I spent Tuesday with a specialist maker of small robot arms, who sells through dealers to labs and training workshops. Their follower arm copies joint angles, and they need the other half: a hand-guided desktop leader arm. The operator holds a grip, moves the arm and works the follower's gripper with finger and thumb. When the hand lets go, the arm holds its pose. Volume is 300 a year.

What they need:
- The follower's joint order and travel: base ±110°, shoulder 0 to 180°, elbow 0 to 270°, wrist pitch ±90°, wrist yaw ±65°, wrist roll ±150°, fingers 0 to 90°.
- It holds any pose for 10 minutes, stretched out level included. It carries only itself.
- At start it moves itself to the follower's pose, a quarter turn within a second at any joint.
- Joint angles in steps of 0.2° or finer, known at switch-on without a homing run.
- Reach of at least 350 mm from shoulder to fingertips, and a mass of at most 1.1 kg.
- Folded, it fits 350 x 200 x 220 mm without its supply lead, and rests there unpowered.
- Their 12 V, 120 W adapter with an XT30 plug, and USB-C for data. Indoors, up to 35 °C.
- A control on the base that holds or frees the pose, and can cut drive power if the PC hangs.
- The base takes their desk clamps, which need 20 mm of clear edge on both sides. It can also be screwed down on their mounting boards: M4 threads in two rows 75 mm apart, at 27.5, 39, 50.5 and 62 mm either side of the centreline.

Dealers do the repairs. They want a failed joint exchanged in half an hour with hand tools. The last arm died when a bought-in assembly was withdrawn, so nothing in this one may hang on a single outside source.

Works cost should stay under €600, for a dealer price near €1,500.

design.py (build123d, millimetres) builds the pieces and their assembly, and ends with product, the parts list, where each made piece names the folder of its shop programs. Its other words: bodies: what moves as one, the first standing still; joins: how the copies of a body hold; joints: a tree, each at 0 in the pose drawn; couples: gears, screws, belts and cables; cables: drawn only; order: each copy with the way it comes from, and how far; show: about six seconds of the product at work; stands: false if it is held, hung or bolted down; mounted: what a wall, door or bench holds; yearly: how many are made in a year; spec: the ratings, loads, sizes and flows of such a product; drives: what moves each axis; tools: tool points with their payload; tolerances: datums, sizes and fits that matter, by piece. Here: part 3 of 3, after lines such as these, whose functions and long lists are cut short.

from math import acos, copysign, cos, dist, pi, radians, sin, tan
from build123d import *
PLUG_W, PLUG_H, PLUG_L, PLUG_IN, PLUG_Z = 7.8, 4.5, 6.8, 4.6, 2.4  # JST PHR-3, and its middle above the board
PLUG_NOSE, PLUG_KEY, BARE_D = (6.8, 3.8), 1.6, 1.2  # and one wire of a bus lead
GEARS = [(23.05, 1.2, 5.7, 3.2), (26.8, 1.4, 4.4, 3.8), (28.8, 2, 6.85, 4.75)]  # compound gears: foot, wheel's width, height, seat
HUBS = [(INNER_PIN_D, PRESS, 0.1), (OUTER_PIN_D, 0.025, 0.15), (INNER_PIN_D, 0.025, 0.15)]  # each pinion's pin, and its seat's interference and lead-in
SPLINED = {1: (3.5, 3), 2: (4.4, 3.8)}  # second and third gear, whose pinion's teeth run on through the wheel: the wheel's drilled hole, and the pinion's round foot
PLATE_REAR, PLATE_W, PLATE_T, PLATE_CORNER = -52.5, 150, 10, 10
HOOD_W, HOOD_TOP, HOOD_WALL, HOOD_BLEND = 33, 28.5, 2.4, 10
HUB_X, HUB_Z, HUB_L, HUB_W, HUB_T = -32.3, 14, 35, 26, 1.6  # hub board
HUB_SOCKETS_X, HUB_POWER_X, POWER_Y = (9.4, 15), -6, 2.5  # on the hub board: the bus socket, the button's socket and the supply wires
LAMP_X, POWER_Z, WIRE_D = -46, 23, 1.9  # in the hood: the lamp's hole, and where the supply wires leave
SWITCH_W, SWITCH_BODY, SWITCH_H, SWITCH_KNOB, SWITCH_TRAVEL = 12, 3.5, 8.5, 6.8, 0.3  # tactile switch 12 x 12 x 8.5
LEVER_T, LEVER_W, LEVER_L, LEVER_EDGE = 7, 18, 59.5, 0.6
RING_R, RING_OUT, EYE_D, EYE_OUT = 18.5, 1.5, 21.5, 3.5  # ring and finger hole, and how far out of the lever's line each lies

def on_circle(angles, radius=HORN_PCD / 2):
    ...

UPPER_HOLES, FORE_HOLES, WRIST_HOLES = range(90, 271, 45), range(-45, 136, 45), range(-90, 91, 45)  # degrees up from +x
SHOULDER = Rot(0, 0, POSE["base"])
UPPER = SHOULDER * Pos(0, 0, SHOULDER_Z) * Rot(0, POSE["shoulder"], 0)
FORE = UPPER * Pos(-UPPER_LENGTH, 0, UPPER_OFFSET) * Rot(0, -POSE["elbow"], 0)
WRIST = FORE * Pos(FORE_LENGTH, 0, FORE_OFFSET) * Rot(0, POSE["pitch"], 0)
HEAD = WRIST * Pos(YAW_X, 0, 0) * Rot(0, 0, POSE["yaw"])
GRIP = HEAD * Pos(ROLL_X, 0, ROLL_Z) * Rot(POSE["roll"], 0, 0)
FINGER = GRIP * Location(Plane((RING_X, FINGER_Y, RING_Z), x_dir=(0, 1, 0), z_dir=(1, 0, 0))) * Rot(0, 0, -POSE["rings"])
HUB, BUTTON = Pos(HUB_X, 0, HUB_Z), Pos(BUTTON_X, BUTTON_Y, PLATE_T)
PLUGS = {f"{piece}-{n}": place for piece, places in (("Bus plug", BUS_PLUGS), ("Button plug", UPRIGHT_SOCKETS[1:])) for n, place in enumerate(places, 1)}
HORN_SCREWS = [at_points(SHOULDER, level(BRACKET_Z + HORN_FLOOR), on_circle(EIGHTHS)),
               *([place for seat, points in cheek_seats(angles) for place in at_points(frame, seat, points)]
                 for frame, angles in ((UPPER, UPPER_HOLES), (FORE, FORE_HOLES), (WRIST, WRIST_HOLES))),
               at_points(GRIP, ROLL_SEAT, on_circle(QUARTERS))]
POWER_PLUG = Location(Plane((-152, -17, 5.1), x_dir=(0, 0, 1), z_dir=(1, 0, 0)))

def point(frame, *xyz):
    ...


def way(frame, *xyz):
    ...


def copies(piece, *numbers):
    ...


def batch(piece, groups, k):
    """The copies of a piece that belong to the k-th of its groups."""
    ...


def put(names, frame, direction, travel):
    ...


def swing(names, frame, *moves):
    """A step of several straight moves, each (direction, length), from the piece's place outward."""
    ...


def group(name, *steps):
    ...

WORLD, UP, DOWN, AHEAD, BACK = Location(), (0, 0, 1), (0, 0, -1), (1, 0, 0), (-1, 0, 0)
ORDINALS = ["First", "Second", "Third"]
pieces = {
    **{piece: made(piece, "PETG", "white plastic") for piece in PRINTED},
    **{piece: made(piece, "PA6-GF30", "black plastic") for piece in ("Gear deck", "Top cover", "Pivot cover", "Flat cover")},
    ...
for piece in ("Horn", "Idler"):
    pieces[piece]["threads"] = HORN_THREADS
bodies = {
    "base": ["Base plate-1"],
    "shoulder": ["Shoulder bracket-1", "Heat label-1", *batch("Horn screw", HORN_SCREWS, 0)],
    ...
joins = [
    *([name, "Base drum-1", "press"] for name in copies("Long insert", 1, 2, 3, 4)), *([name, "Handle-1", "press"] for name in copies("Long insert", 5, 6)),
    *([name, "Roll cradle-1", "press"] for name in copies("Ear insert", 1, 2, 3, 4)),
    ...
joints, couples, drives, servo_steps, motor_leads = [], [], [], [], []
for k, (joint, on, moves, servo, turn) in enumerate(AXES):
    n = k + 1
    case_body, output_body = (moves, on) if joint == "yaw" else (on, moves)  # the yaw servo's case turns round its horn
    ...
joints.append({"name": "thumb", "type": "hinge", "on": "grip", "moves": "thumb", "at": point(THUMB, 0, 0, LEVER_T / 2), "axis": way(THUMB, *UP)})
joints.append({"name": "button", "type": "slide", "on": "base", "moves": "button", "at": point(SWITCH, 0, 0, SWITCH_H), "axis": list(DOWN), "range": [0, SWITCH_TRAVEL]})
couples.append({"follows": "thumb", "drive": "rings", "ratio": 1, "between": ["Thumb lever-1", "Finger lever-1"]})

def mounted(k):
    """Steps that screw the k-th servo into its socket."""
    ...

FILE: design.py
def forked(k, link, frame, angles):
    """Steps that slide a fork over the k-th servo and screw both cheeks."""
    screws, (x, z) = batch("Horn screw", HORN_SCREWS, k), on_circle([angles[2]], 1)[0]
    return [put(link, frame, (x, 0, z), 40), put(screws[:5], frame, (0, -1, 0), 10), put(screws[5:], frame, (0, 1, 0), 10)]


def plugged(*numbers, piece="Bus plug"):
    return [put(name, PLUGS[name], (0, 1, 0), 5) for name in copies(piece, *numbers)]

order = [
    {"put": ["Base plate-1"]},
    group("hub", {"put": ["Hub board-1"]}, put(copies("Hub socket", 1, 2), WORLD, UP, 6), *plugged(14), *plugged(1, piece="Button plug")),
    put("@hub", WORLD, UP, 10), put(copies("Board screw", 1, 2, 3, 4), WORLD, UP, 12),
    {"put": ["Cable tie-1"], "in_place": "tied"},
    group("drum", {"put": ["Base drum-1"]}, put(copies("Long insert", 1, 2, 3, 4), WORLD, DOWN, 8), servo_steps[0], put("@base servo", WORLD, DOWN, 50), *mounted(0), *plugged(1, 2)),
    put("@drum", WORLD, UP, 20), put(copies("Drum screw", 1, 2, 3, 4), WORLD, DOWN, 16),
    group("button box", {"put": ["Button box-1"]},
          group("button board", {"put": ["Button board-1"]}, put(["Switch body-1", "Switch button-1"], WORLD, UP, 6), put("Button socket-1", WORLD, UP, 6)),
          put("@button board", WORLD, DOWN, 14), put(copies("Board screw", 5, 6), WORLD, DOWN, 10)),
    put("@button box", WORLD, UP, 10), put(copies("Box screw", 1, 2), WORLD, DOWN, 16), *plugged(2, piece="Button plug"),
    put("Shoulder bracket-1", WORLD, UP, 10), put(batch("Horn screw", HORN_SCREWS, 0), WORLD, UP, 32), put("Heat label-1", SHOULDER, AHEAD, 8),
    servo_steps[1], put("@shoulder servo", WORLD, UP, 20), *mounted(1), *plugged(3, 4), *forked(1, "Upper arm-1", UPPER, UPPER_HOLES),
    servo_steps[2], put("@elbow servo", UPPER, BACK, 20), *mounted(2), *plugged(5, 6), *forked(2, "Forearm-1", FORE, FORE_HOLES),
    servo_steps[3], put("@pitch servo", FORE, AHEAD, 50), *mounted(3), *plugged(7, 8),
    group("wrist", {"put": ["Yaw holder-1"]}, servo_steps[4], put("@yaw servo", HEAD, UP, 25), *mounted(4),
          put("Wrist link-1", WRIST, DOWN, 10), put(copies("Yaw screw", 1, 2, 3, 4), WRIST, DOWN, 35),
          put("Short insert-1", WRIST, (0, -1, 0), 25), put("Yaw axle-1", WRIST, DOWN, 30), put("Cross screw-1", WRIST, (0, -1, 0), 25),
          group("cradle", {"put": ["Roll cradle-1"]}, put(copies("Ear insert", 1, 2, 3, 4), HEAD, UP, 6), put(["Lug outer ring-1", "Lug inner ring-1"], HEAD, DOWN, 16),
                servo_steps[5], put("@roll servo", HEAD, UP, 45), *mounted(5)),
          put("@cradle", HEAD, DOWN, 40), put(copies("Ear screw", 1, 2, 3, 4), HEAD, UP, 50), *plugged(9, 10, 11, 12)),
    *forked(3, "@wrist", WRIST, WRIST_HOLES),
    group("grip", {"put": ["Handle-1"]}, put(copies("Long insert", 5, 6), GRIP, UP, 8), put("Handle dowel-1", GRIP, UP, 8), put("Grip housing-1", GRIP, UP, 6),
          put(copies("Handle screw", 1, 2), GRIP, UP, 36), put("Pivot bush-1", GRIP, BACK, 12)),
    put("@grip", GRIP, AHEAD, 10), swing(batch("Horn screw", HORN_SCREWS, 4), GRIP, (AHEAD, 13), (UP, 30)),
    servo_steps[6], put("@rings servo", GRIP, UP, 30), *mounted(6), *plugged(13),
    put("Finger lever-1", GRIP, AHEAD, 10), put(copies("Lever screw", *range(1, 9)), GRIP, AHEAD, 12),
    put("Thumb lever-1", GRIP, AHEAD, 20), put("Pivot screw-1", GRIP, AHEAD, 12),
    put("Power plug-1", WORLD, UP, 15),
]


def at_plug(name, out, pin=0):
    """Where a lead leaves a plug (out = 1) or enters it (-1); pin is -1, 0 or 1 for a single wire."""
    body = next((body for body, held in bodies.items() if name in held), "base")
    return [body, point(PLUGS[name], 2 * pin, PLUG_L - PLUG_IN, PLUG_Z), way(PLUGS[name], 0, out, 0)]


def lead(start, end, *between, d=4.5, piece="Bus plug"):
    """A sleeved lead from one plug to another, through (body, point, direction); None for a plug that its sleeve stops short of."""
    first, last = ([at_plug(f"{piece}-{n}", out)] if n else [] for n, out in ((start, 1), (end, -1)))
    return {"d": d, "finish": "black fabric", "through": [*first, *map(list, between), *last]}


def bare_wires(plug, sleeve, out):
    """The three wires between a plug and its sleeve's end, which they enter along its direction (out = 1) or against it (-1)."""
    (body, end, direction), name = sleeve, f"Bus plug-{plug}"
    along, row = Vector(direction).normalized() * out, Vector(way(PLUGS[name], *AHEAD))
    apart = (row - along * row.dot(along)).normalized() * BARE_D
    return [{"d": BARE_D, "finish": "black plastic", "through": [at_plug(name, 1, pin), [body, point(Pos(end), *(apart * pin)), way(WORLD, *along)]]} for pin in (-1, 0, 1)]


# Supply: one rail, 12 V 10 A, from the XT30 plug by the red and the black wire to the hub board; a tie inside the hood takes their pull.
# There it passes a resettable fuse that holds 2 A, the PH contacts' steady rating, and a P-channel switch, and leaves by the bus socket.
# The bus (ground, 12 V, signal; 0.22 mm2) runs hub, base, shoulder, elbow, pitch, yaw, roll, rings.
# A servo that holds draws only its motor's loss from the bus: the level arm takes 0.4 A in all, and seven servos folded back to 0.8 A take 1.7.
# A motor's 3.5 A at stall last a second, which warms a contact by 2 K; the fuse passes that, and opens on what lasts.
# Each servo board: an H-bridge of four MOSFETs of 5 A or more, with a current shunt, feeds the motor by its two leads; a switch that closes without power shorts them; a 3.3 V regulator feeds the controller, the shunt's amplifier and the encoder chip under the magnet. The board has two layouts, one for each of two makes of that chip.
# Hub: a 3.3 V regulator ahead of the switch feeds the serial bridge and a controller; USB-C carries data only, past a TVS array.
# Button: its lead (ground, key, lamp) runs through the drum's window to that controller. A short press holds or frees the pose, and the lamp shows a hold.
# Kept down for a second it is the stop button: the controller opens the switch and so cuts all drives, whatever the host and the bus do. There is no brake or fan.
# At the pitch servo the sleeves stop short: the bare wires turn at a radius of 4 in the 7.9 that the wrist's bridge leaves over the plugs.
OVER_PITCH, UNDER_PITCH = ("forearm", (-25, 12, 141), (0.8, 0, -0.6)), ("forearm", (-23.6, 6.8, 97.4), (-0.4, -0.9, -0.1))
cables = [
    lead(14, 2, ("base", (-21, -2, 36), (0.1, -0.5, 0.9)), ("base", (-17, -17, 43), (0.4, -0.9, -0.1)), ("base", (-5, -28, 30), (0.5, 0, -0.9)), d=2.4),  # the loop lets the drum lift off the plate
    lead(1, 2, ("base", (-16.7, 9.5, 38.3), (0.1, 0.9, 0.4)), ("base", (-7.5, 24.6, 40.7), (0.8, 0.6, 0)), ("base", (1, 34.3, 41), (0.55, 0.85, -0.2)), d=4, piece="Button plug"),
    lead(1, 3, ("base", (4.2, 28.8, 30.4), (0.2, 0.3, 0.95)), ("base", (5.9, 37.2, 44.3), (0, 0.8, 0.55)), ("base", (8.5, 61, 56), (0.55, 0.65, 0.5)),
         ("shoulder", (23, 66, 62), (1, -0.1, 0.2)), ("shoulder", (42, 49, 72), (0.5, -0.8, 0.4)), ("shoulder", (39, 23, 83), (-0.6, -0.8, 0.2))),
    lead(4, 6, ("shoulder", (-33, 10, 85), (-1, -0.3, -0.5)), ("upper arm", (-48, -22, 48), (-0.35, -0.7, -1)), ("upper arm", (-77, -31, 28), (-1, 0.15, 0)),
         ("upper arm", (-106, -11, 34), (-0.8, 1, 0.3))),  # long enough to curl over the shoulder servo when the upper arm points forward
    lead(5, None, ("upper arm", (-129, 17, 124), (-0.9, 0.1, 0.5)), ("upper arm", (-141, 19, 144), (0.1, -0.1, 1)), ("forearm", (-95, 13, 171), (1, 0, 0)),
         ("forearm", (-45, 12, 157), (0.8, 0, -0.6)), OVER_PITCH),
    *bare_wires(8, OVER_PITCH, -1), *bare_wires(7, UNDER_PITCH, 1),
    lead(None, 9, UNDER_PITCH, ("forearm", (-16.7, -18.5, 103.2), (0.85, -0.5, 0.25)), ("wrist", (-3.2, -20.4, 107.5), (0.85, 0.2, 0.5)),
         ("wrist", (4, -15.8, 128), (-0.2, -0.1, 1)), ("head", (19.6, -26.4, 163), (0.5, 0.45, 0.75))),
    lead(10, 11, ("head", (41, 29, 167), (0.7, 0.6, -0.3)), ("head", (61, 46, 137), (0.1, 0, -1)), ("head", (53, 30, 117), (-0.4, -0.9, -0.1))),
    lead(12, 13, ("head", (47, -37, 133), (0.3, -0.6, 0.7)), ("head", (65, -59, 153), (0.6, -0.5, 0.5)), ("grip", (86, -57, 166), (0.8, 0.6, 0.2)),
         ("grip", (99, -41, 159), (0, 0.7, -0.7))),
    *({"d": WIRE_D, "finish": colour, "through": [
        ["base", point(HUB, HUB_POWER_X, side * POWER_Y, HUB_T), list(UP)],
        *(["base", [x, side * WIRE_D / 2, POWER_Z], list(BACK)] for x in (PLATE_REAR + HOOD_WALL + 3, PLATE_REAR)),
        ["base", high, [-1, -0.1, 0]], ["base", low, [-1, -0.3, -0.3]], ["base", point(POWER_PLUG, -side * POWER_Y, 0, 13.5), list(BACK)]]}
      for side, colour, high, low in ((1, "red plastic", [-76, 1, 26], [-115, -13, 6.5]), (-1, "black plastic", [-70, -3, 22], [-114, -7, 6]))),
]

product = {
    "name": "Pose-holding desktop leader arm",
    "yearly": 300,
    "pieces": pieces, "bodies": bodies, "joins": joins, "joints": joints, "couples": couples, "drives": drives,
    "tools": [{"on": "Finger lever-1", "at": point(FINGER, -RING_OUT, -LEVER_L - RING_R, LEVER_T), "payload_kg": 0}],  # the ring's tip; a leader arm carries no load
    "cables": cables + motor_leads,
    "order": order,
    "tolerances": {  # a splined wheel is centred and held by its pinion's ground tips
        f"{ORDINALS[k]} {kind}": {"features": [{"at": [0, 0, GEARS[k][1] / 2], "d": GEARS[k][3] + over, "size": band, "position": 0.03}]}
        for k in SPLINED for kind, over, band in (("pinion", HUBS[k][1], "h6"), ("wheel", 0, "H7"))},
    "stands": False, "mounted": ["Base plate-1"],  # clamped to the table
    "show": [
        {"move": {"button": SWITCH_TRAVEL}, "seconds": 0.2},  # frees the pose
        {"move": {"button": 0, "shoulder": 70, "elbow": 80, "pitch": 10}, "seconds": 1.5},
        {"move": {"base": 45, "shoulder": 110, "elbow": 95, "pitch": -15, "rings": 50}, "seconds": 1.3},
        {"move": {"rings": 5}, "seconds": 0.5},
        {"move": {"base": -45, "shoulder": 85, "elbow": 110, "pitch": 20, "yaw": 40, "roll": -70}, "seconds": 1.5},
        {"move": {"rings": 60, "yaw": -20, "roll": 30}, "seconds": 0.8},
        {"move": {"base": 0, "shoulder": 0, "elbow": 0, "pitch": 0, "yaw": 0, "roll": 0, "rings": 0}, "seconds": 1.6}],
    "spec": {"grams": 888, "volts": 12, "watts": 120},  # watts: the supply's peak rating; the steady draw is under 10
}
